**Background**

Cell culture and water-testing laboratories swirl liquids in flasks, bottles and plates for hours or days. They need a small benchtop orbital shaker with digital speed and time settings. Users change vessels several times a day and don't want a separate holder for every size.

**Goals**

- Carry a level platform round a 20 mm circle, the orbit our customers' protocols specify, at 40 to 200 rpm.
- Run without end, or for a set time of up to 16 hours.
- Carry 2 kg of vessels and contents.
- Hold conical flasks from 64 to 131 mm across the base, and culture plates of 127.76 × 85.48 mm, with no special holder for each.
- Let users change the vessel layout, and take off whatever catches spills, without tools.
- Last 20,000 running hours.

**Constraints**

- Bench space, with everything moving and the cable left out: at most 350 mm wide and 420 mm deep.
- Vessels stand at most 135 mm above the bench, so that tall flasks fit under shelves.
- Mass at most 6 kg, so that one person can move it.
- Rooms of 5 to 40 °C, drips and spills, and daily wiping with 70% ethanol. Protection to IP21.
- Laboratory safety to IEC 61010-1, on 100 to 240 V mains.
- 3,000 a year, at a works cost of at most €210.

We assemble and test instruments in our own hall. Regular suppliers cast, forge, extrude, machine, stamp, fold and weld metal, mould plastics and rubber, plate and paint, print and cut films, wind springs, and build electronics.

**Design reasoning**

**What 200 rpm does to 2 kg**

On a 10 mm radius at 200 rpm the acceleration is 0.010 × 20.9² = 4.4 m/s². The full load pushes sideways with 2 × 4.4 = 8.8 N, so I design the vessel holding for 15 N. I expect the platform itself to weigh about 2.1 kg. Together that is 4.1 kg and 18 N, turning 3.3 times a second, which is too much to leave to a wet bench.

Two more cases matter. The whole load may stand in one corner, 100 mm off centre each way. And someone may hold the platform while the motor pulls.

**Three cranks keep the platform level**

One central crank needs a separate guide to stop the platform spinning. Two cranks stop the spin, but they can reverse at dead centre, and they support the platform only along a line. A corner load would then put 20 N × 100 mm = 2 N m of tilt into two narrow bearings.

Three equal cranks in a triangle solve both problems. They stand at (0, 60) and (±62, −30) mm, so their centroid lies under the platform's middle. The first is driven and the others follow. A corner load still lies outside the triangle: with the platform's weight it presses up to 41 N on one crank, or lifts one by up to 14 N. At 200 rpm the load's height adds an estimated 15 N either way, so I design for 60 N down and 30 N of lift. An M4 screw and washer at both ends of each crank take the lift.

**The balance weight is the crank's web**

Balancing the empty platform exactly would leave 2 kg × 4.4 = 8.8 N at full load. I balance the platform with half its load, which leaves 4.4 N at either extreme. That takes (2.1 + 1) × 10 = 31 kg mm, or about 10.3 per crank.

Each weight is an 85° sector of 8 mm steel plate, 72 mm in radius. Its 0.24 kg acts 44 mm out, and the web on the pin side takes a little back. The circles the weights sweep overlap, but all three turn in step. Each sector is 97 mm across and the nearest cranks stand 109 mm apart, so they miss by 12 mm.

**A low drive with the motor at the side**

Under the driven crank, a 26 mm motor would find 6 mm free, 11 saved by leaving out the belt, and 16 up to the height limit. That leaves 7 mm for its gearbox, which is too little. I hang it beside the cranks and drive through a flat belt. Pulleys of 119 and 14 mm with a 1 mm belt give 120 / 15 = 8 to 1.

The motor turns at 1,600 rpm for 200 at the platform, and at 320 for 40, where its Hall sensors still give frequent pulses. Its 50 mN m becomes 0.4 N m at the crank, or 40 N at the pin if the platform is held. Held at a corner, 230 mm from the driven pin, the platform also tries to spin. The cranks' triangle is 102 mm high, so an idle pin can see 40 × 230 / 102 = 90 N. It is brushless, because brushes would wear out within 20,000 hours. Slots in the drive base give 6 mm of travel for tensioning the belt.

**Bearings and matching triangles**

Each shaft runs in a 608 below and a larger 6000 above, 16 mm apart between their middles. The 90 N at the pin acts 50 mm above the lower one, and the 60 N down acts 10 mm off the axis, so the 6000 takes (90 × 50 + 60 × 10) / 16 = 319 N. Only the 608 locates the shaft endways. Another 608 runs on each pin.

Three cranks are one more than the motion needs, so the two triangles must match. The 2.5 mm steel drive base and drive plate are each bored for all three housings in one set-up, with the same moves. The turned aluminium housings centre in those bores on spigots 0.03 mm smaller.

**Three bars hold vessels of many sizes**

Friction alone would need a coefficient of 0.45, which a wet mat can't promise. Clips need one size per flask. Instead, three 16 mm aluminium bars in 23 mm foam sleeves run from front to rear between two slotted walls, and make two rows. A knob at each end clamps the bar to the wall.

In the long slots the bars slide freely. The foam faces can stand from 3 to 165 mm apart, and they bear on the flasks 51 mm above the mat. That is too high for a plate, so a row of ten upright slots lets the bars sit low, in steps of 21.2 mm.

**Light sheet on top, off in two turns**

The tray and its carrier are 2 mm aluminium 5052. In steel the same sheets would add about 1.9 kg and break the 6 kg limit. The tray sits on four folded lugs and is held by four thumb screws in open slots. Two turns on each free it.

**Drips, ethanol and mains**

Four stand-offs rise from the drive plate to the carrier through 34 mm openings in the case. They sweep 27.1 mm, which leaves 3.4 mm all round. Each opening has a 4.5 mm rim and always lies under the carrier, whose edges turn down. The upper shell overhangs the lower one. Water that still gets in leaves through nine floor drains, and the control board stands behind a rib in front of them.

One unbroken film covers both displays and all four keys. Sheet aluminium is to be anodised, which isn't in the model yet, and the mat is EPDM, for the ethanol. Floor slots by the motor let its heat out. A bought 24 V pack keeps mains voltage outside the case.

**Making 3,000 a year**

The price rules out cranks machined from solid. Each is a laser-cut weight with a turned shaft and a turned pin pressed in. Both holes are reamed in one set-up, which fixes the throw. All three weights are alike, though only one carries the pulley.

Tray, carrier, base and drive plate are laser-cut, and the first two folded, so none needs a press tool. The shells justify injection moulds: their posts, ribs and bosses come in one shot. So does the large pulley, in glass-filled PBT. Knobs and thumb screws are moulded over standard screws. Film, backing and mat are cut on steel-rule dies. Bearings, motor, belt, switch, socket, displays and key switches are bought.

**Order of assembly**

Bearings go into their housings, and the housings into the two plates. Shafts and pins are pressed into the weights, and the large pulley is screwed under one of them. The motor, its pulley, the cranks and the belt go on the base. With all cranks pointing one way, the drive plate goes on. The drive is then screwed into the lower shell, the panel is wired and the case closed. Carrier, tray, mat, bars and knobs follow.

**Check against the brief**

- Orbit: 20 mm by the crank throw; level running is to be tested.
- Speed: 200 rpm takes 1,600 of the motor's 3,000 rpm, but the torque needed at full load has yet to be set against its 0.4 N m at the crank. Steadiness at 40 rpm is to be tested.
- Time: the four-digit display has room for 16:00; the timer and endless running are to be tested.
- Load of 2 kg: met for the shafts' static strength; steady running with it is to be tested. With 90 N sideways and 60 N down on one pin, the shaft's 7 mm stub sees (90 × 15 + 60 × 10) / 34 = 57 MPa, where cold-drawn 11SMnPb30 yields at about 400. Fatigue at its press fit is still to be worked out.
- Flasks: met for size, as gaps of 3 to 165 mm take in 64 to 131; the grip along wet bars is to be tested. Plates: to be tested. The low bars stand 83.0 mm apart for the 85.48 mm side, but touch near the plate's top.
- Changes without tools: met for bars, mat and tray. The carrier, which sheds what runs past them, is screwed on and wiped in place. Unless the buyer agrees to that, it needs hand screws.
- 20,000 hours: to be tested, the belt above all.
- Bench space: met, at 306 × 370 mm swept, of 350 × 420.
- Vessel height: met, at 119 mm of 135.
- Mass: to be weighed. The rating is 4.4 kg, but I expect nearer 5 of the 6 allowed, so the rating must be corrected.
- IP21, ethanol, 5 to 40 °C and IEC 61010-1: to be tested. The pack has to be chosen for 100 to 240 V.
- Cost: not costed; quotes against the €210 are due before release. Laser-cut sheet, built-up cranks and bought drive parts serve it.

Some weak spots stay open. The weights lie below the load, so a rocking couple, estimated at 1.5 N m at full load, goes into the rubber feet. An uneven load adds a twist. Whether the feet hold against both needs a sum and a trial. The rear knobs swing 22 mm past the case and can trap fingers against a wall, so it needs a spacer behind. A 90 mm dish falls between two bar steps, with gaps of 83 and 104 mm. There are no gaskets, and bleach attacks the aluminium. I must ask the buyer whether dishes and bleach matter.

design.py (build123d, millimetres) builds the pieces and their assembly, and ends with product, the parts list, where each made piece names the folder of its shop programs. Its other words: bodies: what moves as one, the first standing still; joins: how the copies of a body hold; joints: a tree, each at 0 in the pose drawn; after: joints that move first; holds_by: the pair that keeps a setting, or hand, or load; flexible: thin and springy; stops: copies that meet at the end of a range; loops: pins that close a linkage; couples: gears, screws, belts and cables; springs: their two ends; order: each copy with the way it comes from, and how far; show: about six seconds of the product at work; comes_out: pulls right out; along: threaded on before the wire is fixed; in_place: wound, tied or threaded where it sits; carries: the load of its use; yearly: how many are made in a year; spec: the ratings, loads, sizes and flows of such a product; harnesses: wires and cables with their ends, holds and runs, cut to length; tolerances: datums, sizes and fits that matter, by piece. Part 1 of 2:

FILE: design.py
"""Benchtop orbital shaker, 40 to 200 rpm on a 20 mm orbit, with a three-bar universal tray."""
import math
from functools import cache

from build123d import *


# Housing, about the middle of the orbit
WIDTH, DEPTH, REAR = 294, 348, 142
FRONT = REAR - DEPTH
WAVE_X, WAVE_DEPTH, WAVE_R = (-46, -4), 13, 75
FRONT_R, REAR_R = 44, 26
BOTTOM, SEAM, DECK = 7, 64, 83
WALL, SKIRT_DRAFT, EDGE_R = 2.5, 2, 2
NOSE, FASCIA_TILT, SHOULDER, CREASE_R = 5.5, 13, 4, 60
PAD, PAD_R, PAD_H = (196, 242), 28, 3
OPENING_D, RIM_H = 34, 4.5
TUB_INSET, TUB_WALL, TUB_R = 1.5, 3, 7
TUB_LEAN = (7, 10, 9, 13)  # at the floor: sides, rear, left front, right front
LIP_W, LIP_H = 1.5, 1.8
RIB_X, RIB_Y, RIB_T, RIB_H = (-35, 35), (-96, -48, 30, 100), 1.5, 7  # the first rib dams the control board's bay
VENT_AT, VENT = (80, 60), (40, 3)
DRAINS, DRAIN_D = [(x, y) for x in (-48, 0, 48) for y in (-72, 0, 82)], 5  # one in each cell of the floor
CASE_SCREWS = [(s * x, y) for x, y in ((118, 112), (118, RIB_Y[2]), (110, -150)) for s in (-1, 1)]
BASE_SCREWS, INSERT = [(s * x, y) for x, y in ((106, RIB_Y[1]), (92, RIB_Y[3])) for s in (-1, 1)], (5, 8)
FEET, FOOT_D, FOOT_WEB, FOOT_PEG = [(x, y) for x in (-113, 113) for y in (-120, 90)], 22, 2.5, (7, 2.1)
BAY_X, BAY_Y, BAY_W, BAY_TOP, JACK_X, SWITCH_X, INLET_Z = -56, 127, 56, 38, -41, -66, 26
SWITCH_HOLE, SWITCH_WALL = (19.4, 13.1), 1.8  # a 21 x 15 rocker's cut-out for panels of 1.25 to 2
TIES, TIE_MOUNT, LEAD_Z = [(x, y) for x in (-90, 90) for y in (0, -72)], (13, 13, 4.5), 24
BOSS_DRAFT, ROOT_R, FLOOR = 1, 0.8, BOTTOM + TUB_WALL

# Rocker switch: the sprung plunger and the contact blade form a knee between the rocker's pivot and the blade's cradle
ROCK, BLADE_TILT, CRADLE_DEPTH, CRADLE_V = 10, 20, 10, 0.4
STEM, BLADE_T, TAB_PITCH = (4, 5.5), 1, 7
PLUNGER_D, PLUNGER_L, PLUNGER_NECK, BALL_D = 2.4, 2.7, (1, 1.3), 2
SPRING_WIRE, SPRING_FREE, SPRING_FITTED, SPRING_RATE = 0.4, 6.5, 5, 4
BLADE_ARM, PLUNGER_ARM = (CRADLE_DEPTH * math.sin(math.radians(a)) / math.sin(math.radians(ROCK + BLADE_TILT)) for a in (ROCK, BLADE_TILT))
SPRING_Z = PLUNGER_NECK[1] + PLUNGER_L - PLUNGER_ARM

# Panel
PANEL_X, PANEL_UP, OVERLAY, OVERLAY_R = 51, 32, (77, 48), 5
FILM, BACKING = 0.125, 0.175
KEYS, KEY_D = [(17.5 * (i - 1.5), -13) for i in range(4)], 11
DISPLAY_Y, WINDOW_H, WINDOW_R, DISPLAY_H, DIGIT_PITCH = 6, 13, 0.5, 7.2, 7.5
DISPLAYS = {3: (-17.5, 24), 4: (13.5, 31.5)}  # digits: middle and width of the window
KEY_H, KEY_TRAVEL, KEY_HOLE, KEY_DISH = 9.5, 0.25, 5, 0.7  # the plunger reaches the film, and the dish stops a hard press
PANEL_BOARD, PANEL_DEPTH, PANEL_SCREWS = (84, 48), KEY_H + FILM, [(x, y) for x in (-35, 35) for y in (-19, 19)]  # its bosses lie behind the overlay
CONTROL_BOARD, CONTROL_AT, CONTROL_SCREWS = (96, 60), (-10, -132, 19), [(x, y) for x in (-43, 43) for y in (-25, 25)]
PCB, BOARD_R, PILOT_D, PILOT_L = 1.6, 2, 2.3, 6.8
MOTOR_NETS, PANEL_NETS = ("U", "V", "W", "+5V", "HA", "HB", "HC", "GND"), ("+5V", "GND", "DIN", "CLK", "LOAD", "KEYS")

# Drive
THROW, POSE = 10, 105
CRANKS = [(0, 60), (-62, -30), (62, -30)]  # the driven one first; their centroid lies under the tray's middle
PLATE_T, BASE_Z, DRIVE_Z = 2.5, 39, 75
BORE, RACE_D, RACE_W = 8, 22, 7  # 608: locates each shaft, and runs on each pin
TOP_BORE, TOP_D, TOP_W = 10, 26, 8  # 6000: finds its own place on each shaft, free of end load
SEAT_FIT, JOURNAL_D, NECK_D = 0.01, BORE - 0.01, TOP_BORE - 0.02  # the load turns with the cranks: seats K7, journals g6, necks f6
GROOVE_D, GROOVE_W = 23, 1.1  # for circlip DIN 472 22 x 1
WELL_DEPTH, CUP_D, CUP_LIP, RELIEF_D, CUP_FLANGE, CUP_PCD, LEAD_IN = 21, 30, 2, 18, (45, 6), 38, 0.3
SPIGOT_D = CUP_D - 0.03  # centres each housing in a bore of its plate
STUB_D, STUB_L, END_GAP, TAP_DEPTH = 7, 7.5, 0.3, 8
STUB_FIT, STUB_BAND = 0.035, [-0.007, 0.008]  # ISO 286 H7/u7 in the counterweight
WEIGHT_Z, WEIGHT_R, WEIGHT_T, WEIGHT_ARC, WEB_W = 56.5, 72, 8, 85, 20  # three balance the tray with half its rated load
PULLEY_D, PULLEY_W, PULLEY_T, CROWN_R, HUB_D, HUB_L, BELT_DROP = 119, 9, 2.5, 35, 16, 13.5, 7
WEIGHT_SCREWS = [(-44, y) for y in (-22, 22)]
MOTOR_AT, MOTOR_D, MOTOR_L, MOTOR_PCD, SHAFT_D, SHAFT_L, TENSION = (95, CRANKS[0][1]), 50, 26, 36, 5, 20, 6
PINION_D, FLANGE_D, FLANGE_T, PINION_HUB, BELT_W, BELT_T = 14, 18, 1.2, 8.5, 6, 1  # 8 to 1
POSTS, POST_D, POST_HOLE, POST_L = [(x, y) for x in (-62, 62) for y in (-75, 75)], 7.1, 7.15, 20  # M4 clinch stand-offs
HUB_BORE, TRACK, BELT_Z = TOP_BORE + 0.1, BELT_W + 0.5, WEIGHT_Z - BELT_DROP
SHAFT_NECK, PIN_NECK = WEIGHT_Z - (BASE_Z - WELL_DEPTH + RACE_W), DRIVE_Z - RACE_W - (WEIGHT_Z + WEIGHT_T)
PINION_FLOOR, PINION_SCREW = BASE_Z + SHAFT_L - BELT_Z, TRACK / 2 + 3

# Carrier and tray, about their own middle
SHEET, BEND_R = 2, 2
CARRIER_Z = DRIVE_Z + POST_L
CARRIER, LIP_SPAN, CARRIER_LIP, LIP_ANGLE, CARRIER_LIP_R = (248, 248), 238, 12, 45, 9
WING, WING_ANGLE, WING_END, WING_R = 15, 25, 112, 5
LUG_Y, LUG_W, THUMB_Z, RELIEF = 84, 20, 10, 2.5
TRAY_Z, TRAY_W, TRAY_D, TRAY_H = 115, 256, 264, 71
LUG_H, LUG_SEAT = TRAY_Z - CARRIER_Z, 8  # each lug's top is folded in as the tray's seat, and its bend leads the skirt in
FLARE, FLARE_ANGLE, FLARE_R = 16, 55, 12
RAIL, RAIL_Z = (222, 10.5), 55
SLOT, SLOT_Z, SLOT_PITCH, SLOTS = (31, 8.5), 29, 21.2, 10
SKIRT_L, SKIRT_H, FORK_W, FORK_LEAD, CLINCH_D = 204, 18, 4.8, 4, 5.4
LUG_PLAY, TONGUE = 0.3, 14  # each lug stands on a tongue, which springs this play shut as its screw is tightened
MAT, MAT_T, MAT_CLIP = (244, 244), 2, 5
BARS, BAR_D, SLEEVE_D = (-65, 21, 103), 16, 23
STUD_D, STUD_PITCH, BAR_TAP = 5, 0.8, 18
BAR_PLAY = 0.4  # at each end; the wall springs it shut as the knob is tightened
BAR_L = TRAY_D - 2 * (SHEET + BAR_PLAY)
SLEEVE_L, SLEEVE_BORE = TRAY_D - 2 * SHEET - 2, BAR_D - 0.5
KNOB_D, KNOB_L, KNOB_GRIP, KNOB_HUB, LOBES, KNOB_SINK = 26, 22, 11, 16, 7, 12
KNOB_TURNS = [(180, 0), (0, 180), (180, 0)]
COLLAR = (SLOT[1] - 0.5, SHEET - 0.2)  # a cone from the stud to the knob's hub: it lifts the hub over both edges of any slot
THUMB_D, THUMB_L, THUMB_GRIP, THUMB_HUB, FLUTES, THUMB_SINK = 16.5, 11, 7, 12, 12, 5

UP = (Align.CENTER, Align.CENTER, Align.MIN)
DOWN = (Align.CENTER, Align.CENTER, Align.MAX)
FLIP = Rot(180, 0, 0)
FASCIA = Pos(0, FRONT, SEAM + NOSE) * Rot(FASCIA_TILT, 0, 0)
PANEL = FASCIA * Pos(PANEL_X, PANEL_UP)
REAR_WALL = Pos(0, BAY_Y, INLET_Z) * Rot(-90 - BOSS_DRAFT, 0, 0)
MOTOR_SCREWS, CUP_SCREWS = ([(p.position.X, p.position.Y) for p in PolarLocations(pcd / 2, 3, start)] for pcd, start in ((MOTOR_PCD, 60), (CUP_PCD, 90)))


def along(length, angle):
    return Vector(length, 0).rotate(Axis.Z, angle)


def plan(inset, z=SEAM, lean=(0, 0, 0, 0)):
    """The housing's outline, with its wavy front."""
    x, rear, left, right = WIDTH / 2 - lean[0], REAR - lean[1], FRONT + WAVE_DEPTH + lean[2], FRONT + lean[3]
    with BuildSketch(Plane.XY.offset(z)) as outline:
        with BuildLine():
            FilletPolyline((-x, rear), (-x, left), (WAVE_X[0], left), (WAVE_X[1], right), (x, right), (x, rear),
                           radius=[REAR_R, FRONT_R, WAVE_R, WAVE_R, FRONT_R, REAR_R], close=True)
        make_face()
        if inset:
            offset(amount=-inset)
    return outline.sketch.face()


def boss(d, height):
    """A drafted boss that stands on z = 0 and is d across at its end."""
    return Solid.make_cone(d / 2 + height * math.tan(math.radians(BOSS_DRAFT)), d / 2, height)


@cache
def lid_form(inset):
    """The upper shell as a solid block, or with an inset the room in it."""
    with BuildPart() as form:
        with Locations((0, REAR - DEPTH / 2, DECK - inset)):
            Box(WIDTH + 10, DEPTH + 10, 30, align=DOWN)
        with BuildSketch(Plane(FASCIA * Rot(90, 0, 0))):
            with BuildLine(Pos(0, -inset)):
                brow = FilletPolyline((-WIDTH, SHOULDER), (WAVE_X[0], SHOULDER), (WAVE_X[1], 0), (WIDTH, 0), radius=250)
                Polyline(brow @ 1, (WIDTH, 40), (-WIDTH, 40), brow @ 0)
            make_face()
        extrude(amount=100, both=True, mode=Mode.SUBTRACT)
        fillet([e for e in form.edges().group_by(Axis.Z)[-1] if e.center().Y < -PAD[1] / 2], CREASE_R - inset)
        extrude(plan(inset), 30, dir=(0, 0, 1), taper=SKIRT_DRAFT, mode=Mode.INTERSECT)
        if not inset:
            sides = [f for f in form.faces() if abs(f.normal_at().Z) < 0.5]
            roof = [e for f in form.faces() if f.normal_at().Z > 0.5 for e in f.edges()]
            fillet([e for f in sides for e in f.edges() if e in roof], EDGE_R)
        with BuildSketch(Plane.XY.offset(DECK - inset)):
            RectangleRounded(PAD[0] - inset, PAD[1] - inset, PAD_R - inset / 2)
        extrude(amount=PAD_H, taper=45)
    return form.part


def upper_moulding():
    top = DECK + PAD_H
    with BuildPart() as shell:
        add(lid_form(0))
        add(lid_form(WALL), mode=Mode.SUBTRACT)
        # Rimmed openings for the stand-offs, and the gate's pip
        with Locations([(x, y, top) for x, y in POSTS]):
            add(boss(OPENING_D + 4, RIM_H))
        add(post_openings(), mode=Mode.SUBTRACT)
        with Locations((0, 0, top)):
            add(boss(5, RIM_H))
        # Case bosses
        with BuildPart(mode=Mode.PRIVATE) as bosses:
            with Locations([Pos(x, y, DECK) * FLIP for x, y in CASE_SCREWS]):
                add(boss(7.5, DECK - SEAM))
            add(lid_form(WALL / 2), mode=Mode.INTERSECT)
            with Locations([(x, y, SEAM) for x, y in CASE_SCREWS]):
                Cone(1.45, 1.3, DECK - SEAM, align=UP, mode=Mode.SUBTRACT)
        add(bosses)
        fillet(shell.edges(Select.NEW), ROOT_R)
        # Panel: the overlay's recess, windows, and dishes and holes under the keys; the board's bosses
        with Locations([PANEL * Pos(x, y, -PANEL_DEPTH) for x, y in PANEL_SCREWS]):
            add(panel_boss())
        fillet(shell.edges(Select.NEW), ROOT_R)
        with BuildSketch(PANEL):
            RectangleRounded(OVERLAY[0] + 0.6, OVERLAY[1] + 0.6, OVERLAY_R + 0.3)
        extrude(amount=-FILM - BACKING, taper=20, mode=Mode.SUBTRACT)
        with BuildSketch(PANEL), Locations(KEYS):
            Circle(KEY_D / 2 + 0.5)
        extrude(amount=-KEY_DISH, taper=20, mode=Mode.SUBTRACT)
        add(panel_holes(), mode=Mode.SUBTRACT)
    return shell.part


def make_upper_shell():
    with BuildPart() as shell:
        add(upper_moulding())
        with Locations([PANEL * Pos(x, y, -PANEL_DEPTH) for x, y in PANEL_SCREWS]):
            Cylinder(PILOT_D / 2, PILOT_L, align=UP, mode=Mode.SUBTRACT)
    return shell.part


def panel_boss():
    """It stands square to the panel round its screw, and is filled out uphill so that it draws from the mould."""
    height = PANEL_DEPTH - WALL / 2
    lean = height * math.tan(math.radians(FASCIA_TILT))
    with BuildPart() as peg:
        with BuildSketch():
            Circle(2.7)
        with BuildSketch(Pos(0, lean / 2, height)):
            Ellipse(3, 2.9 + lean / 2)
        loft()
    return peg.part


def post_openings():
    with BuildPart() as openings:
        with Locations([(x, y, DECK + PAD_H - WALL) for x, y in POSTS]):
            Cone(OPENING_D / 2, OPENING_D / 2 + 0.2, WALL + RIM_H, align=UP)
    return openings.part


def panel_holes():
    with BuildPart() as holes:
        with BuildSketch(PANEL):
            for x, width in DISPLAYS.values():
                with Locations((x, DISPLAY_Y + 0.5)):
                    RectangleRounded(width, WINDOW_H + 2, WINDOW_R)
            with Locations([(x, y + 0.35) for x, y in KEYS]):
                Circle(KEY_HOLE / 2)
        extrude(amount=WALL / math.cos(math.radians(FASCIA_TILT)), dir=(0, 0, -1))
    return holes.part


@cache
def tub_form(inset):
    """The lower shell as a solid block, or with an inset the room in it."""
    with BuildPart() as form:
        loft([plan(TUB_INSET + inset, BOTTOM, TUB_LEAN), plan(TUB_INSET + inset)], ruled=True)
        if inset:
            split(bisect_by=Plane.XY.offset(BOTTOM + inset))
        fillet(form.edges().group_by(Axis.Z)[0], TUB_R - inset)
        # An upright bay for the socket and the switch
        with BuildSketch():
            with Locations((BAY_X, BAY_Y - INLET_Z * math.tan(math.radians(BOSS_DRAFT)) + 20)):
                RectangleRounded(BAY_W + 2 * inset, 40 + 2 * inset, 2 + inset)
        extrude(amount=BAY_TOP + inset, taper=BOSS_DRAFT, mode=Mode.SUBTRACT)
    return form.part


def tub_pockets():
    """The hollows of the screw posts, the foot holes, the drains and the vents, all open downward."""
    with BuildPart() as pockets:
        for places, top, solid, hole in ((CASE_SCREWS, SEAM, TUB_WALL, 3.9), (BASE_SCREWS, BASE_Z, INSERT[1] + 2, INSERT[0])):
            with Locations([(x, y, BOTTOM) for x, y in places]):
                add(boss(7.5, top - solid - BOTTOM))
                Cylinder(hole / 2, top - BOTTOM, align=UP)
        with Locations([(x, y, BOTTOM - FOOT_PEG[1]) for x, y in FEET]):
            Cone(1.45, 1.3, 12 + FOOT_PEG[1], align=UP)
        with Locations([(x, y, BOTTOM) for x, y in DRAINS]):
            add(boss(DRAIN_D, TUB_WALL))
        with BuildSketch(Pos(*VENT_AT, BOTTOM)):
            with GridLocations(0, 2.5 * VENT[1], 1, 5):
                SlotOverall(*VENT)
        extrude(amount=TUB_WALL, taper=3)
    return pockets.part


def inlet_holes():
    """For the DC socket and the rocker switch."""
    with BuildPart() as holes:
        with BuildSketch(REAR_WALL):
            with Locations((JACK_X, 0)):
                Circle(4.1)
            with Locations((SWITCH_X, 0)):
                Rectangle(*SWITCH_HOLE)
        extrude(amount=TUB_WALL, dir=(0, -1, 0))
        with BuildSketch(REAR_WALL * Pos(SWITCH_X, 0)):
            RectangleRounded(23, 17, 1)
        extrude(amount=SWITCH_WALL - TUB_WALL, taper=5)
    return holes.part


def make_lower_shell():
    with BuildPart() as shell:
        add(tub_form(0))
        add(tub_form(TUB_WALL), mode=Mode.SUBTRACT)
        extrude(plan(TUB_INSET + TUB_WALL - LIP_W) - plan(TUB_INSET + TUB_WALL), LIP_H, dir=(0, 0, 1))
        # Floor ribs, posts and bosses
        with BuildPart(mode=Mode.PRIVATE) as ribs:
            with BuildSketch(Plane.XY.offset(BOTTOM)):
                with Locations([(0, y) for y in RIB_Y]):
                    Rectangle(WIDTH, RIB_T + 0.3)
            extrude(amount=TUB_WALL + RIB_H, taper=1)
            with BuildSketch(Plane.XY.offset(BOTTOM)):
                with Locations([(x, (RIB_Y[0] + RIB_Y[-1]) / 2) for x in RIB_X]):
                    Rectangle(RIB_T + 0.3, RIB_Y[-1] - RIB_Y[0])
            extrude(amount=TUB_WALL + RIB_H, taper=1)
            add(tub_form(TUB_WALL / 2), mode=Mode.INTERSECT)
        add(ribs)
        for places, top, d in ((CASE_SCREWS, SEAM, 11.5), (BASE_SCREWS, BASE_Z, 11.5), (FEET, BOTTOM + 12, 7.5)):
            with Locations([(x, y, FLOOR) for x, y in places]):
                add(boss(d, top - FLOOR))
        board_bosses = Locations([(CONTROL_AT[0] + x, CONTROL_AT[1] + y, FLOOR) for x, y in CONTROL_SCREWS])
        with board_bosses:
            add(boss(6, CONTROL_AT[2] - FLOOR))
        open_floor = plan(24, FLOOR)
        fillet([e for e in shell.edges() if open_floor.is_inside(e.center())], ROOT_R)
        with board_bosses:
            Cylinder(PILOT_D / 2, CONTROL_AT[2] - FLOOR, align=UP, mode=Mode.SUBTRACT)
        # Pegs that locate the feet and stop their screws, and the gate's pip
        with Locations([Pos(x, y, BOTTOM) * FLIP for x, y in FEET]):
            add(boss(*FOOT_PEG))
        with Locations(Pos(0, RIB_Y[1], BOTTOM) * FLIP):
            add(boss(4, FOOT_PEG[1]))
        add([tub_pockets(), inlet_holes()], mode=Mode.SUBTRACT)
    return shell.part


def make_foot():
    with BuildPart() as foot:
        Cone(FOOT_D / 2 - 1, FOOT_D / 2, BOTTOM, align=UP)
        Cone(5.4, 4.9, BOTTOM - FOOT_WEB, align=UP, mode=Mode.SUBTRACT)
        fillet(foot.edges().group_by(Axis.Z)[0], 1)
        Hole(FOOT_PEG[0] / 2 + 0.2)
    return foot.part


def make_overlay_backing():
    """A self-adhesive spacer: it bonds the overlay all over, but for its windows and under its keys."""
    with BuildPart() as backing:
        with BuildSketch():
            RectangleRounded(*OVERLAY, OVERLAY_R)
            for x, width in DISPLAYS.values():
                with Locations((x, DISPLAY_Y)):
                    RectangleRounded(width, WINDOW_H, WINDOW_R, mode=Mode.SUBTRACT)
            with Locations(KEYS):
                Circle(KEY_D / 2, mode=Mode.SUBTRACT)
        extrude(amount=BACKING)
    return backing.part


def make_overlay():
    """One unbroken film over windows and keys."""
    with BuildPart() as overlay:
        with BuildSketch():
            RectangleRounded(*OVERLAY, OVERLAY_R)
        extrude(amount=FILM)
    return overlay.part


def bare_board(size, screws):
    with BuildPart() as board:
        with BuildSketch():
            RectangleRounded(*size, BOARD_R)
            with Locations(screws):
                Circle(1.6, mode=Mode.SUBTRACT)
        extrude(amount=PCB)
    return board.part


def make_panel_board():
    return bare_board(PANEL_BOARD, PANEL_SCREWS)


def make_control_board():
    return bare_board(CONTROL_BOARD, CONTROL_SCREWS)


def cup_holes(bore):
    """Cuts the holes of the three bearing housings from the open sketch."""
    with Locations(CRANKS):
        Circle(bore / 2, mode=Mode.SUBTRACT)
        with Locations(CUP_SCREWS):
            Circle(1.7, mode=Mode.SUBTRACT)


def base_outline(bore=CUP_D):
    (x0, y0), (x1, y1) = BASE_SCREWS[1::2]
    with BuildSketch() as outline:
        Polygon((x0 + 9, y0 - 9), (x0 + 9, y0 + 36), (x1 + 9, 12), (x1 + 9, y1 + 9), (-x1 - 9, y1 + 9), (-x1 - 9, y1 - 16), (-40, 30), (-x0 - 9, y0 + 36), (-x0 - 9, y0 - 9), align=None)
        Polygon((-42, -6), (42, -6), (12, 34), (-12, 34), align=None, mode=Mode.SUBTRACT)
        fillet(vertices(), 9)
        with Locations(MOTOR_AT):
            Circle(MOTOR_D / 2 + 2)
        cup_holes(bore)
        with Locations(BASE_SCREWS):
            Circle(2.4, mode=Mode.SUBTRACT)
        with Locations(MOTOR_AT):
            SlotCenterToCenter(TENSION, 12.5, mode=Mode.SUBTRACT)
            with Locations(MOTOR_SCREWS):
                SlotCenterToCenter(TENSION, 3.4, mode=Mode.SUBTRACT)
    return outline.sketch


def make_drive_base():
    with BuildPart() as base:
        extrude(base_outline(), PLATE_T)
    return base.part


def plate_outline(bore=CUP_D, post=POST_HOLE):
    (x, y), front, rear = POSTS[-1], CRANKS[1][1], CRANKS[0][1]
    with BuildSketch() as outline:
        RectangleRounded(2 * x + 24, 2 * y + 22, 11)
        for y0, y1 in ((-2 * y, front - 10), (front + 10, rear - 6)):
            with Locations((0, (y0 + y1) / 2)):
                Rectangle(2 * x - 24, y1 - y0, mode=Mode.SUBTRACT)
        with Locations(CRANKS):
            Circle(CUP_FLANGE[0] / 2 + 1)
        fillet(vertices().filter_by(lambda v: abs(v.X) < x or abs(v.Y) < y - 12), 5)
        cup_holes(bore)
        with Locations(POSTS):
            Circle(post / 2, mode=Mode.SUBTRACT)
    return outline.sketch


def make_drive_plate():
    with BuildPart() as plate:
        extrude(plate_outline(), PLATE_T)
    return plate.part


def seat(d, mouth, floor):
    """A bearing's seat as (radius, z), from its lead-in to its floor."""
    r = (d - SEAT_FIT) / 2
    return [(r + LEAD_IN, mouth), (r, mouth - 2 * LEAD_IN), (r, floor)]


UPPER_BORE = seat(RACE_D, PLATE_T, -RACE_W)
LOWER_BORE = [*seat(TOP_D, PLATE_T, PLATE_T - TOP_W), ((RACE_D - SEAT_FIT) / 2 + LEAD_IN, PLATE_T - TOP_W), *seat(RACE_D, PLATE_T + RACE_W - WELL_DEPTH, -WELL_DEPTH)]


def housing(bore):
    """A flanged cup under z = 0, with its spigot above; a 608 lies between the lip and a circlip."""
    floor, spigot, (flange, thickness) = bore[-1][1], SPIGOT_D / 2, CUP_FLANGE
    with BuildPart() as cup:
        with BuildSketch(Plane.XZ):
            Polygon(*bore, (RELIEF_D / 2, floor), (RELIEF_D / 2, floor - CUP_LIP), (CUP_D / 2, floor - CUP_LIP), (CUP_D / 2, -thickness), (flange / 2, -thickness),
                    (flange / 2, 0), (spigot, 0), (spigot, PLATE_T - LEAD_IN), (spigot - LEAD_IN, PLATE_T), align=None)
        revolve()
        with Locations((0, 0, floor + RACE_W)):
            Cylinder(GROOVE_D / 2, GROOVE_W, align=UP, mode=Mode.SUBTRACT)
        with Locations(CUP_SCREWS):
            Hole(1.5)
    return cup.part


def make_lower_housing():
    return housing(LOWER_BORE)


def make_upper_housing():
    return housing(UPPER_BORE)


def ring(bore, outside, height):
    with BuildPart() as part:
        Cylinder(outside / 2, height, align=UP)
        Hole(bore / 2)
    return part.part


def journal(neck):
    """A stub under z = 0 that is pressed into the counterweight, a neck, and a tapped journal for a 608."""
    end = neck + RACE_W - END_GAP
    with BuildPart() as part:
        Cylinder((STUB_D + STUB_FIT) / 2, STUB_L, align=DOWN)
        Cylinder(NECK_D / 2, neck, align=UP)
        Cylinder(JOURNAL_D / 2, end, align=UP)
        rims = part.edges().filter_by(GeomType.CIRCLE).group_by(Axis.Z)
        chamfer(rims[0] + rims[-1], LEAD_IN)
        with Locations((0, 0, end)):
            Cylinder(2, TAP_DEPTH, align=DOWN, mode=Mode.SUBTRACT)
            Cylinder(1.65, TAP_DEPTH + 2.1, align=DOWN, mode=Mode.SUBTRACT)
    return part.part


def make_crank_shaft():
    return journal(SHAFT_NECK)


def make_crank_pin():
    return journal(PIN_NECK)


def weight_outline():
    with BuildSketch() as outline:
        Circle(WEIGHT_R)
        Polygon((0, 0), along(200, 180 - WEIGHT_ARC / 2), along(200, 180 + WEIGHT_ARC / 2), align=None, mode=Mode.INTERSECT)
        SlotCenterPoint((-THROW, 0), (THROW, 0), WEB_W)
        fillet(vertices().filter_by(lambda v: v.X < 0 and v.Y), 5)
    return outline.sketch


def make_counterweight():
    """It is the crank's web as well: the shaft is pressed in at the origin, and the pin toward +x."""
    with BuildPart() as weight:
        extrude(weight_outline(), WEIGHT_T)
        with Locations((0, 0), (THROW, 0)):
            Hole(STUB_D / 2)
        with Locations(WEIGHT_SCREWS):
            Hole(2)
    return weight.part


def pulley_pins():
    """The large pulley's bore and pilot holes."""
    with BuildPart() as pins:
        Cone(HUB_BORE / 2, HUB_BORE / 2 + 0.12, HUB_L, align=DOWN)
        with Locations(WEIGHT_SCREWS):
            Cone(1.35, 1.45, BELT_DROP + PULLEY_T / 2, align=DOWN)
    return pins.part


def make_large_pulley():
    """Its hub and two bosses end on z = 0, against the counterweight."""
    rim, web, edge = PULLEY_D / 2, PULLEY_T / 2, PULLEY_W / 2
    sag = CROWN_R - math.sqrt(CROWN_R ** 2 - edge ** 2)
    with BuildPart() as pulley:
        with BuildSketch(Plane.XZ * Pos(0, -BELT_DROP)):
            with BuildLine():
                crown = ThreePointArc((rim - sag, -edge), (rim, 0), (rim - sag, edge))
                Polyline(crown @ 1, (rim - PULLEY_T + 0.1, edge), (rim - PULLEY_T, web), (HUB_D / 2, web), (HUB_D / 2 - 0.2, BELT_DROP), (0, BELT_DROP), (0, BELT_DROP - HUB_L),
                         (HUB_D / 2 - 0.2, BELT_DROP - HUB_L), (HUB_D / 2, -web), (rim - PULLEY_T, -web), (rim - PULLEY_T + 0.1, -edge), crown @ 0)
            make_face()
        revolve()
        with Locations([(x, y, web - BELT_DROP) for x, y in WEIGHT_SCREWS]):
            add(boss(7.5, BELT_DROP - web))
        fillet([e for e in pulley.edges().filter_by(Plane.XY) if abs(e.center().Z + BELT_DROP) < PULLEY_T], ROOT_R)
        add(pulley_pins(), mode=Mode.SUBTRACT)
    return pulley.part


def make_motor_pulley():
    """Its origin lies in the middle of the belt; the floor of its blind bore sits on the motor's shaft."""
    with BuildPart() as pulley:
        Cylinder(PINION_D / 2, TRACK)
        with Locations((0, 0, -TRACK / 2)):
            Cylinder(FLANGE_D / 2, FLANGE_T, align=DOWN)
        with Locations((0, 0, TRACK / 2)):
            Cylinder(FLANGE_D / 2, PINION_HUB, align=UP)
        with Locations((0, 0, PINION_FLOOR)):
            Cylinder(SHAFT_D / 2, SHAFT_L, align=DOWN, mode=Mode.SUBTRACT)
        with Locations(Pos(0, 0, PINION_SCREW) * Rot(0, 90, 0)):
            Cylinder(1.5, FLANGE_D, align=UP, mode=Mode.SUBTRACT)
    return pulley.part


def folded(points):
    """The section of a bent sheet, from the corners of its middle plane."""
    with BuildSketch() as section:
        for side in (Side.LEFT, Side.RIGHT):
            with BuildLine():
                FilletPolyline(*points, radius=BEND_R + SHEET / 2)
                offset(amount=SHEET / 2, side=side)
            make_face()
    return section.sketch


def flange(root, corner, length, angle, span, tip_r):
    """A flange along +x, span wide, on a sheet that lies on z = 0; root, corner and length are on the sheet's middle plane."""
    knee = Vector(corner, SHEET / 2)
    tip = knee + along(length, angle)
    with BuildPart() as part:
        extrude(Plane.XZ * folded([(root, SHEET / 2), knee, tip]), span / 2, both=True)
        fillet([e for e in part.edges() if (e.center() - Vector(tip.X, e.center().Y, tip.Y)).length < 0.01], tip_r)
    return part.part


WINGS = [(0, 2 * (LUG_Y - LUG_W / 2 - RELIEF))] + [(s * (WING_END + LUG_Y + LUG_W / 2 + RELIEF) / 2, WING_END - LUG_Y - LUG_W / 2 - RELIEF) for s in (-1, 1)]
SKIRT_X = TRAY_W / 2 + BEND_R + SHEET / 2
LUG_X = SKIRT_X - SHEET - LUG_PLAY


def carrier_floor():
    with BuildSketch() as floor:
        RectangleRounded(CARRIER[0] - 4, CARRIER[1] - 4, 2.5)
        with GridLocations(CARRIER[0], 2 * LUG_Y, 2, 2), GridLocations(0, LUG_W + RELIEF, 1, 2):
            SlotOverall(2 * TONGUE, RELIEF, mode=Mode.SUBTRACT)
        with Locations(POSTS):
            Circle(2.25, mode=Mode.SUBTRACT)
    return floor.sketch


def make_carrier():
    x, y = CARRIER[0] / 2, CARRIER[1] / 2
    lug = folded([(x - 2, SHEET / 2), (LUG_X, SHEET / 2), (LUG_X, LUG_H - SHEET / 2), (LUG_X - LUG_SEAT, LUG_H - SHEET / 2)])
    with BuildPart(mode=Mode.PRIVATE) as lugs:
        extrude(Plane.XZ * lug, LUG_W / 2, both=True)
        fillet(lugs.edges().filter_by(Axis.Z).group_by(Axis.X)[0], 2)
    with BuildPart() as carrier:
        extrude(carrier_floor(), SHEET)
        with PolarLocations(0, 2, 90):
            add(flange(y - 2, y, CARRIER_LIP, -LIP_ANGLE, LIP_SPAN, CARRIER_LIP_R))
        with PolarLocations(0, 2):
            for middle, span in WINGS:
                add(Pos(0, middle) * flange(x - 2, x, WING, -WING_ANGLE, span, WING_R))
            with GridLocations(0, 2 * LUG_Y, 1, 2):
                add(lugs)
                with Locations(Pos(LUG_X, 0, THUMB_Z) * Rot(0, 90, 0)):
                    Cylinder(CLINCH_D / 2, SHEET, mode=Mode.SUBTRACT)
    return carrier.part


FORK_Z = CARRIER_Z + THUMB_Z - TRAY_Z


def wall_slots():
    """The slots of one tray wall, with y measured up from the tray's underside."""
    with BuildSketch() as slots:
        with Locations((0, RAIL_Z)):
            SlotOverall(*RAIL)
        with Locations((0, SLOT_Z)), GridLocations(SLOT_PITCH, 0, SLOTS, 1):
            SlotOverall(*SLOT, rotation=90)
    return slots.sketch


def forks():
    """The flared slots of one skirt, with y measured likewise; they clear the thumb screws' threads."""
    with BuildSketch() as slots:
        with Locations([(x, -SKIRT_H) for x in (-LUG_Y, LUG_Y)]):
            SlotOverall(2 * (SKIRT_H + FORK_Z + 3), FORK_W, rotation=90)
            RegularPolygon(FORK_W / 2 + FORK_LEAD, 4)
    return slots.sketch


def make_tray():
    y = (TRAY_D - SHEET) / 2
    tip = Vector(y, TRAY_H) + along(FLARE, 90 - FLARE_ANGLE)
    with BuildPart() as tray:
        section = folded([(-tip.X, tip.Y), (-y, TRAY_H), (-y, SHEET / 2), (y, SHEET / 2), (y, TRAY_H), tip])
        extrude(Plane.YZ * section, TRAY_W / 2, both=True)
        fillet([e for e in tray.edges() if abs(e.center().Z - tip.Y) < 0.01], FLARE_R)
        extrude(Plane.XZ * wall_slots(), TRAY_D / 2, both=True, mode=Mode.SUBTRACT)
        # Side skirts with open slots for the thumb screws
        with PolarLocations(0, 2):
            add(flange(TRAY_W / 2 - 5, SKIRT_X, SKIRT_H + SHEET / 2, -90, SKIRT_L, 4))
        extrude(Plane.YZ * forks(), TRAY_W, both=True, mode=Mode.SUBTRACT)
    return tray.part


def make_mat():
    with BuildPart() as mat:
        with BuildSketch():
            Rectangle(*MAT)
            chamfer(vertices(), MAT_CLIP)
        extrude(amount=MAT_T)
    return mat.part


def make_bar():
    with BuildPart() as bar:
        Cylinder(BAR_D / 2, BAR_L)
        chamfer(bar.edges().filter_by(GeomType.CIRCLE), 0.3)
        with Locations(Pos(0, 0, BAR_L / 2), FLIP * Pos(0, 0, BAR_L / 2)):
            Cylinder(STUD_D / 2, BAR_TAP, align=DOWN, mode=Mode.SUBTRACT)
            Cylinder((STUD_D - STUD_PITCH) / 2, BAR_TAP + 3 * STUD_PITCH, align=DOWN, mode=Mode.SUBTRACT)
    return bar.part


def make_sleeve():
    with BuildPart() as sleeve:
        Cylinder(SLEEVE_D / 2, SLEEVE_L)
        Hole(SLEEVE_BORE / 2)
    return sleeve.part


def hex_screw(d, length, flats, head):
    with BuildPart() as screw:
        Cylinder(d / 2, length, align=DOWN)
        with BuildSketch():
            RegularPolygon(flats / 2, 6, major_radius=False)
        extrude(amount=head)
    return screw.part


def make_knob_stud():
    return hex_screw(STUD_D, 25, 8, 3.5)


def make_thumb_stud():
    return hex_screw(4, 16, 7, 2.8)


def fluted(d, count, flute_r, depth, blend):
    """A grip's outline: a circle with round flutes, blended into lobes."""
    with BuildSketch() as outline:
        Circle(d / 2)
        with PolarLocations(d / 2 + flute_r - depth, count, 180 / count):
            Circle(flute_r, mode=Mode.SUBTRACT)
        fillet(vertices(), blend)
    return outline.sketch


def grip(outline, hub_d, length, grip_l, stud, collar=None):
    """A hand screw moulded over its stud; the hub bears on z = 0."""
    with BuildPart() as part:
        Cone(hub_d / 2 - 0.25, hub_d / 2, length - grip_l, align=UP)
        loft([Pos(0, 0, length - grip_l) * outline, Pos(0, 0, length) * outline.scale(0.98)])
        fillet(part.edges().filter_by(GeomType.CIRCLE).filter_by(lambda e: e.is_closed).sort_by(Axis.Z)[-1], ROOT_R)
        fillet(part.edges().group_by(Axis.Z)[-1], grip_l / 14)
        if collar:
            Cone(STUD_D / 2, collar[0] / 2, collar[1], align=DOWN)
        add(stud, mode=Mode.SUBTRACT)
    return part.part


def make_knob():
    return grip(fluted(KNOB_D, LOBES, 6, 1.9, 3), KNOB_HUB, KNOB_L, KNOB_GRIP, Pos(0, 0, KNOB_SINK) * make_knob_stud(), COLLAR)


def make_thumb_screw():
    return grip(fluted(THUMB_D, FLUTES, 1.4, 0.8, 0.8), THUMB_HUB, THUMB_L, THUMB_GRIP, Pos(0, 0, THUMB_SINK) * make_thumb_stud())


# Bought parts
def pan_screw(d, length, head_d, head_h):
    with BuildPart() as screw:
        Cylinder(head_d / 2, head_h, align=UP)
        fillet(screw.edges().group_by(Axis.Z)[-1], head_h / 2)
        Cylinder(d / 2, length, align=DOWN)
    return screw.part


def set_screw(d, length):
    return Solid.make_cylinder(d / 2, length, Plane.XY.offset(-length))


def make_circlip():
    with BuildPart() as clip:
        with BuildSketch():
            Circle(GROOVE_D / 2)
            with Locations((0.5, 0)):
                Circle(9.2, mode=Mode.SUBTRACT)
            Rectangle(GROOVE_D, 6, align=(Align.MIN, Align.CENTER), mode=Mode.SUBTRACT)
        extrude(amount=1)
    return clip.part


def make_insert():
    with BuildPart() as insert:
        Cylinder(INSERT[0] / 2, INSERT[1], align=DOWN)
        Hole(2)
    return insert.part


def make_clinch_nut():
    with BuildPart() as nut:
        Cylinder(3.95, 2, align=UP)
        Cylinder(CLINCH_D / 2, 0.9, align=DOWN)
        Hole(2)
    return nut.part


def make_tie_mount():
    with BuildPart() as mount:
        Box(*TIE_MOUNT[:2], 1.5, align=UP)
        Box(4, 7, TIE_MOUNT[2], align=UP)
        with Locations((0, 0, 1.5)):
            Box(4, 4, 1.8, align=UP, mode=Mode.SUBTRACT)
    return mount.part


def make_jack():
    with BuildPart() as jack:
        Cylinder(5, 2, align=UP)
        Cylinder(4, 8, align=DOWN)
        Cylinder(3.25, 13, align=DOWN)
        with Locations((0, 0, 2)):
            Hole(2.8, 10)
    return jack.part


def make_jack_nut():
    with BuildPart() as nut:
        with BuildSketch():
            RegularPolygon(6.5, 6, major_radius=False)
            Circle(4, mode=Mode.SUBTRACT)
        extrude(amount=4)
    return nut.part


def make_switch():
    """The tab at +x leads to the blade's cradle, and the one at -x ends as the fixed contact; the pocket's floor stops a hard press."""
    floor = CRADLE_V - CRADLE_DEPTH
    with BuildPart() as switch:
        Box(21, 15, 2, align=UP)
        Box(19, 12.8, 11, align=DOWN)
        with Locations((0, 0, -SWITCH_WALL)):
            Box(20.2, 5, 2, align=DOWN)
        with Locations((0, 0, -11)), GridLocations(TAB_PITCH, 0, 2, 1):
            Box(0.8, 4.8, 7, align=DOWN)
        with Locations((0, 0, 2)):
            Box(16.6, 10.2, 4.9, align=DOWN, mode=Mode.SUBTRACT)
        # A well for the rocker's stem, and the blade's slot with the cradle in its floor
        Box(TAB_PITCH + 2, STEM[0] + 0.8, 8.3, align=DOWN, mode=Mode.SUBTRACT)
        Box(TAB_PITCH + 2, BLADE_T + 0.2, -floor, align=DOWN, mode=Mode.SUBTRACT)
        with BuildSketch(Plane.XZ):
            Polygon((-0.7, floor), (0, -CRADLE_DEPTH), (0.7, floor), align=None)
        extrude(amount=BLADE_T / 2 + 0.1, both=True, mode=Mode.SUBTRACT)
        with Locations(Rot(90, 0, 0)):
            Cylinder(1.05, 11.8, mode=Mode.SUBTRACT)
    return switch.part


def make_rocker():
    with BuildPart() as rocker:
        with BuildSketch(Plane.XZ):
            Polygon((-7.5, -1.5), (7.5, -1.5), (7, 4), (0, 3.2), (-7, 4), align=None)
        extrude(amount=5, both=True)
        with Locations(Rot(90, 0, 0)):
            Cylinder(1, 11.6)
        Cylinder(STEM[0] / 2, STEM[1], align=DOWN)
        with Locations((0, 0, SPRING_Z + SPRING_FITTED)):
            Cylinder(PLUNGER_D / 2 + 0.05, SPRING_FITTED + PLUNGER_L, align=DOWN, mode=Mode.SUBTRACT)
    return rocker.part


def make_rocker_spring():
    return ring(PLUNGER_D - 2 * SPRING_WIRE, PLUNGER_D, SPRING_FITTED)


def make_rocker_plunger():
    """Its origin is the centre of its greased ball end."""
    with BuildPart() as plunger:
        Sphere(BALL_D / 2)
        Cylinder(PLUNGER_NECK[0] / 2, PLUNGER_NECK[1], align=UP)
        with Locations((0, 0, PLUNGER_NECK[1])):
            Cylinder(PLUNGER_D / 2, PLUNGER_L, align=UP)
    return plunger.part


def make_contact_blade():
    """It rocks on a knife edge at its origin until an arm lands, and its fork closes round the plunger's ball."""
    tip, top = Vector(TAB_PITCH / 2, CRADLE_V).rotate(Axis.Z, BLADE_TILT), BLADE_ARM + 0.45
    with BuildPart() as blade:
        with BuildSketch(Plane.XZ):
            Polygon((0, 0), (1, tip.Y), tip, (tip.X, tip.Y + 0.8), (1.6, top), (0, top), align=None)
            mirror(about=Plane.YZ)
            with Locations((0, BLADE_ARM)):
                Circle(BALL_D / 2 + 0.05, mode=Mode.SUBTRACT)
        extrude(amount=BLADE_T / 2, both=True)
    return blade.part


def make_key_switch():
    with BuildPart() as switch:
        Box(6, 6, 3.5, align=UP)
        with Locations((0, 0, 3.5)):
            Hole(1.78, 2.5 + KEY_TRAVEL)
    return switch.part


def make_key_plunger():
    return Solid.make_cylinder(1.75, KEY_H - 1, Plane.XY.offset(1))


def display(digits):
    """A seven-segment module with 0.36 inch digits."""
    with BuildPart() as module:
        Box(DIGIT_PITCH * digits, 14, DISPLAY_H, align=UP)
        with BuildSketch(Plane.XY.offset(DISPLAY_H)):
            with GridLocations(DIGIT_PITCH, 0, digits, 1):
                with GridLocations(0, 4.2, 1, 3):
                    Rectangle(3, 0.9)
                with GridLocations(4.2, 4.2, 2, 2):
                    Rectangle(0.9, 3.4)
            if digits == 4:
                with GridLocations(0, 4, 1, 2):
                    Circle(0.5)
        extrude(amount=-0.3, mode=Mode.SUBTRACT)
    return module.part


def make_motor():
    with BuildPart() as motor:
        Cylinder(MOTOR_D / 2, MOTOR_L, align=DOWN)
        Cylinder(6, 2, align=UP)
        Hole(SHAFT_D / 2 + 0.02, SHAFT_L)
        with Locations(MOTOR_SCREWS):
            Hole(1.5, 5)
    return motor.part


def make_motor_shaft():
    with BuildPart() as shaft:
        Cylinder(SHAFT_D / 2, 2 * SHAFT_L)
        with Locations((SHAFT_D / 2, 0, 4)):
            Box(1, SHAFT_D, 16, align=UP, mode=Mode.SUBTRACT)
    return shaft.part


def make_belt():
    span = MOTOR_AT[0] - CRANKS[0][0]
    angle = math.degrees(math.acos((PULLEY_D - PINION_D) / 2 / span))
    with BuildPart() as belt:
        with BuildSketch():
            for grow, mode in ((BELT_T, Mode.ADD), (0, Mode.SUBTRACT)):
                big, small = PULLEY_D / 2 + grow, PINION_D / 2 + grow
                with BuildLine():
                    back = CenterArc((0, 0), big, angle, 360 - 2 * angle)
                    nose = CenterArc((span, 0), small, -angle, 2 * angle)
                    Line(back @ 1, nose @ 0)
                    Line(nose @ 1, back @ 0)
                make_face(mode=mode)
        extrude(amount=BELT_W / 2, both=True)
    return belt.part


# Places
ORBIT = Pos(along(THROW, POSE))
TRAY = ORBIT * Pos(0, 0, TRAY_Z)
CRANK_AT = [Pos(x, y, WEIGHT_Z) * Rot(0, 0, POSE) for x, y in CRANKS]
PIN_AT = [ORBIT * Pos(x, y, DRIVE_Z) for x, y in CRANKS]
CUP_AT = [Pos(x, y, BASE_Z) for x, y in CRANKS]
RACE_AT = [c * Pos(0, 0, -WELL_DEPTH) for c in CUP_AT] + [p * Pos(0, 0, -RACE_W) for p in PIN_AT]
END_AT = [r * FLIP for r in RACE_AT[:3]] + PIN_AT
FOOT_AT = [Pos(x, y, BOTTOM - FOOT_PEG[1]) * FLIP for x, y in FEET]
BAR_AT = [TRAY * Pos(x, 0, RAIL_Z) * Rot(90, 0, 0) for x in BARS]
KNOB_AT = [b * side * Pos(0, 0, TRAY_D / 2) * Rot(0, 0, turn) for b, turns in zip(BAR_AT, KNOB_TURNS) for side, turn in zip((Pos(), FLIP), turns)]

THUMB_AT = [ORBIT * Pos(s * (SKIRT_X + SHEET / 2), y, CARRIER_Z + THUMB_Z) * Rot(0, 90 * s, 0) for s in (-1, 1) for y in (-LUG_Y, LUG_Y)]
KEY_AT = [PANEL * Pos(x, y, -PANEL_DEPTH) for x, y in KEYS]
SWITCH_AT, JACK_AT = REAR_WALL * Pos(SWITCH_X, 0, SWITCH_WALL - TUB_WALL), REAR_WALL * Pos(JACK_X, 0)
ROCKER_AT, BLADE_AT = SWITCH_AT * Rot(0, -ROCK, 0), SWITCH_AT * Pos(0, 0, -CRADLE_DEPTH) * Rot(0, BLADE_TILT, 0)
SPRING_AT, PLUNGER_AT = ROCKER_AT * Pos(0, 0, SPRING_Z), ROCKER_AT * Pos(0, 0, -PLUNGER_ARM)

if __name__ == "__main__":
    foot, crank_shaft, crank_pin, counterweight, bar, sleeve = make_foot(), make_crank_shaft(), make_crank_pin(), make_counterweight(), make_bar(), make_sleeve()
    lower_housing, upper_housing, knob, thumb_screw = make_lower_housing(), make_upper_housing(), make_knob(), make_thumb_screw()
    knob_stud, thumb_stud, clinch_nut, circlip = make_knob_stud(), make_thumb_stud(), make_clinch_nut(), make_circlip()
    key_switch, key_plunger, tie_mount = make_key_switch(), make_key_plunger(), make_tie_mount()
    inner_ring, outer_ring, top_inner, top_outer = ring(BORE, 12.5, RACE_W), ring(13.1, RACE_D, RACE_W), ring(TOP_BORE, 15.1, TOP_W), ring(15.7, TOP_D, TOP_W)
    end_washer, foot_washer, motor_washer, stand_off, insert = ring(4.3, 12, 1), ring(4.3, 9, 0.8), ring(3.2, 7, 0.5), ring(4, POST_D, POST_L), make_insert()
    m3x6, m3x8, m4x8, m4x10 = (pan_screw(*s) for s in ((3, 6, 5.6, 2.4), (3, 8, 5.6, 2.4), (4, 8, 8, 3.1), (4, 10, 8, 3.1)))
    case_screw, weight_screw, board_screw = pan_screw(3.5, 13, 6.6, 2.9), pan_screw(3.5, 16, 6.6, 2.9), pan_screw(2.9, 8, 5.5, 2.4)
    assembly = Compound(children=[
        Pos() * make_lower_shell(),  # Lower shell-1
        Pos() * make_upper_shell(),  # Upper shell-1
        *[Pos(x, y) * foot for x, y in FEET],  # Foot
        *[f * foot_washer for f in FOOT_AT],  # Foot washer
        *[f * Pos(0, 0, 0.8) * case_screw for f in FOOT_AT],  # Foot screw
        *[Pos(x, y, SEAM - TUB_WALL) * FLIP * case_screw for x, y in CASE_SCREWS],  # Case screw
        PANEL * Pos(0, 0, -FILM - BACKING) * make_overlay_backing(),  # Overlay backing-1
        PANEL * Pos(0, 0, -FILM) * make_overlay(),  # Overlay-1
        PANEL * Pos(0, 0, -PANEL_DEPTH - PCB) * make_panel_board(),  # Panel board-1
        PANEL * Pos(DISPLAYS[3][0], DISPLAY_Y, -PANEL_DEPTH) * display(3),  # Speed display-1
        PANEL * Pos(DISPLAYS[4][0], DISPLAY_Y, -PANEL_DEPTH) * display(4),  # Time display-1
        *[k * key_switch for k in KEY_AT],  # Key switch
        *[k * key_plunger for k in KEY_AT],  # Key plunger
        *[PANEL * Pos(x, y, -PANEL_DEPTH - PCB) * FLIP * board_screw for x, y in PANEL_SCREWS],  # Panel screw
        Pos(CONTROL_AT) * make_control_board(),  # Control board-1
        *[Pos(CONTROL_AT) * Pos(x, y, PCB) * board_screw for x, y in CONTROL_SCREWS],  # Board screw
        *[Pos(x, y, FLOOR) * tie_mount for x, y in TIES],  # Tie mount
        JACK_AT * make_jack(),  # Socket-1
        JACK_AT * Pos(0, 0, -TUB_WALL) * FLIP * make_jack_nut(),  # Socket nut-1
        SWITCH_AT * make_switch(),  # Power switch-1
        ROCKER_AT * make_rocker(),  # Rocker-1
        SPRING_AT * make_rocker_spring(),  # Rocker spring-1
        PLUNGER_AT * make_rocker_plunger(),  # Rocker plunger-1
        BLADE_AT * make_contact_blade(),  # Contact blade-1
        Pos(0, 0, BASE_Z) * make_drive_base(),  # Drive base-1
        *[Pos(x, y, BASE_Z) * insert for x, y in BASE_SCREWS],  # Insert
        *[Pos(x, y, BASE_Z + PLATE_T) * m4x10 for x, y in BASE_SCREWS],  # Base screw
        *[c * lower_housing for c in CUP_AT],  # Lower housing
        *[p * upper_housing for p in PIN_AT],  # Upper housing
        *[c * Pos(x, y, PLATE_T) * m3x8 for c in CUP_AT + PIN_AT for x, y in CUP_SCREWS],  # Housing screw
        *[r * inner_ring for r in RACE_AT],  # Inner ring
        *[r * outer_ring for r in RACE_AT],  # Outer ring
        *[r * Pos(0, 0, RACE_W) * circlip for r in RACE_AT],  # Circlip
        *[c * Pos(0, 0, PLATE_T - TOP_W) * top_inner for c in CUP_AT],  # Top inner ring
        *[c * Pos(0, 0, PLATE_T - TOP_W) * top_outer for c in CUP_AT],  # Top outer ring
        *[c * counterweight for c in CRANK_AT],  # Counterweight
        *[c * FLIP * crank_shaft for c in CRANK_AT],  # Crank shaft
        *[c * Pos(THROW, 0, WEIGHT_T) * crank_pin for c in CRANK_AT],  # Crank pin
        *[e * end_washer for e in END_AT],  # Crank washer
        *[e * Pos(0, 0, 1) * m4x8 for e in END_AT],  # Crank screw
        CRANK_AT[0] * make_large_pulley(),  # Large pulley-1
        *[CRANK_AT[0] * Pos(x, y, WEIGHT_T) * weight_screw for x, y in WEIGHT_SCREWS],  # Weight screw
        Pos(*MOTOR_AT, BASE_Z) * make_motor(),  # Motor-1
        Pos(*MOTOR_AT, BASE_Z) * make_motor_shaft(),  # Motor shaft-1
        *[Pos(*MOTOR_AT, BASE_Z) * Pos(x, y, PLATE_T) * motor_washer for x, y in MOTOR_SCREWS],  # Motor washer
        *[Pos(*MOTOR_AT, BASE_Z) * Pos(x, y, PLATE_T + 0.5) * m3x6 for x, y in MOTOR_SCREWS],  # Motor screw
        Pos(*MOTOR_AT, BELT_Z) * make_motor_pulley(),  # Motor pulley-1
        Pos(*MOTOR_AT, BELT_Z) * Pos(8, 0, PINION_SCREW) * Rot(0, 90, 0) * set_screw(3, 6),  # Pulley screw-1
        Pos(*CRANKS[0], BELT_Z) * make_belt(),  # Belt-1
        ORBIT * Pos(0, 0, DRIVE_Z) * make_drive_plate(),  # Drive plate-1
        *[ORBIT * Pos(x, y, DRIVE_Z) * stand_off for x, y in POSTS],  # Stand-off
        ORBIT * Pos(0, 0, CARRIER_Z) * make_carrier(),  # Carrier-1
        *[ORBIT * Pos(x, y, CARRIER_Z + SHEET) * m4x10 for x, y in POSTS],  # Carrier screw
        *[t * Pos(0, 0, -2 * SHEET - LUG_PLAY) * FLIP * clinch_nut for t in THUMB_AT],  # Clinch nut
        *[t * thumb_screw for t in THUMB_AT],  # Thumb screw
        *[t * Pos(0, 0, THUMB_SINK) * thumb_stud for t in THUMB_AT],  # Thumb stud
        TRAY * make_tray(),  # Tray-1
        TRAY * Pos(0, 0, SHEET) * make_mat(),  # Mat-1
        *[b * bar for b in BAR_AT],  # Bar
        *[b * sleeve for b in BAR_AT],  # Sleeve
        *[k * knob for k in KNOB_AT],  # Knob
        *[k * Pos(0, 0, KNOB_SINK) * knob_stud for k in KNOB_AT],  # Knob stud
    ])


def copies(name, *numbers):
    return [f"{name}-{n}" for n in numbers]


def each(name, count):
    return copies(name, *range(1, count + 1))


def spot(place, x=0, y=0, z=0):
    return [round(v, 3) for v in (place * Pos(x, y, z)).position]


def way(place, x=0, y=0, z=1):
    return [round(v, 5) for v in (place * Pos(x, y, z)).position - place.position]


def made(name, material, finish, **more):
    return {name: {"folder": name.lower().replace(" ", "_"), "material": material, "finish": finish, **more}}


def put(names, direction, travel):
    return {"put": names if isinstance(names, list) else [names], "from": direction, "travel": travel}


def screwed_in(head, stud, place):  # the head is moulded over its stud, not put on it
    return {"group": head.lower(), "steps": [put(stud, ABOVE, 0), put(head, way(place), 20)]}, put(f"@{head.lower()}", way(place), 20)


def cup(name, n):
    return [put(name, ABOVE, 0), put([f"Inner ring-{n}", f"Outer ring-{n}"], ABOVE, 25), put(f"Circlip-{n}", ABOVE, 20)]


def tie(n, bundle):
    return {"tie": f"Tie mount-{n}", "at": [*TIES[n - 1], FLOOR + TIE_MOUNT[2] + bundle / 2], "along": [0, -1, 0]}


def wires(nets, a, b, colours, size, amps):
    return [[net, f"{a}.{n}", f"{b}.{n}", f"{size} {colour}", load] for n, (net, colour, load) in enumerate(zip(nets, colours.split(), amps), 1)]


def act(name, joint, held, at, hold, by, curve):
    return {"act": name, "joint": joint, "from": curve[0][0], "to": curve[-1][0], "grip": held, "at": at, "hold": hold, "by": by, "curve": curve, "source": "worked"}


ABOVE, BELOW = [0, 0, 1], [0, 0, -1]
MOTOR = "brushless motor 24 V 20 W, 50 mN m at 3000 rpm, with Hall sensors, 50 x 26"
TACT = f"tactile switch 6 x 6 x {KEY_H}, 1.6 N"
ROCKER = f"rocker switch 21 x 15, 6 A, 4 N, with its compression spring: wire {SPRING_WIRE}, free length {SPRING_FREE}, {SPRING_RATE} N/mm"
RATIO = (PULLEY_D + BELT_T) / (PINION_D + BELT_T)
RAIL_END = (RAIL[0] - COLLAR[0] + (COLLAR[0] - STUD_D) * STUD_PITCH / COLLAR[1]) / 2  # with the knobs one turn loose
BAR_GAP = KNOB_D + 0.1
BAR_RANGES = [[low - x, high - x] for x, low, high in zip(BARS, (-RAIL_END, *(x + BAR_GAP for x in BARS)), (*(x - BAR_GAP for x in BARS[1:]), RAIL_END))]


product = {
    "name": "Digital orbital shaker",
    "yearly": 3000,
    "pieces": {
        **made("Upper shell", "ABS", "white plastic"),
        **made("Lower shell", "ABS", "#8d9095 plastic"),
        **made("Foot", "rubber EPDM", "black rubber"),
        **made("Overlay backing", "PET", "#76838b plastic"),
        **made("Overlay", "PET", "clear", flexible=True),
        **made("Panel board", "FR4", "green"),
        **made("Control board", "FR4", "green"),
        **made("Drive base", "mild steel S235", "zinc steel"),
        **made("Drive plate", "mild steel S235", "zinc steel"),
        **made("Counterweight", "mild steel S235", "zinc steel"),
        **made("Lower housing", "aluminium 6061-T6", "aluminium"),
        **made("Upper housing", "aluminium 6061-T6", "aluminium"),
        **made("Large pulley", "PBT-GF30", "black plastic"),
        **made("Motor pulley", "aluminium 6061-T6", "aluminium"),
        **made("Crank shaft", "free-cutting steel 11SMnPb30", "blackened steel"),
        **made("Crank pin", "free-cutting steel 11SMnPb30", "blackened steel"),
        **made("Carrier", "aluminium 5052-H32", "aluminium"),
        **made("Tray", "aluminium 5052-H32", "aluminium"),
        **made("Mat", "rubber EPDM", "black rubber"),
        **made("Bar", "aluminium 6061-T6", "aluminium"),
        **made("Sleeve", "foam", "#2f2c35 rubber"),  # closed-cell NBR foam
        **made("Knob", "bakelite", "black plastic"),
        **made("Thumb screw", "PA6-GF30", "black plastic"),
        "Speed display": {"bought": "LED display, 3 digits 0.36 inch, white, common cathode, 5 V 0.2 W", "material": "PC", "finish": "black plastic", "inside": "white plastic", "grams": 2},
        "Time display": {"bought": "LED display, 4 digits 0.36 inch, white, common cathode, 5 V 0.3 W", "material": "PC", "finish": "black plastic", "inside": "white plastic", "grams": 3},
        "Key switch": {"bought": TACT, "material": "PA6", "finish": "black plastic", "grams": 0.3},
        "Key plunger": {"bought": TACT, "material": "PA6", "finish": "white plastic", "grams": 0.1},
        "Power switch": {"bought": ROCKER, "material": "PA6", "finish": "black plastic", "grams": 3},
        "Rocker": {"bought": ROCKER, "material": "PA6", "finish": "black plastic", "grams": 1},
        "Rocker spring": {"bought": ROCKER, "material": "spring steel", "finish": "steel", "grams": 0.06},
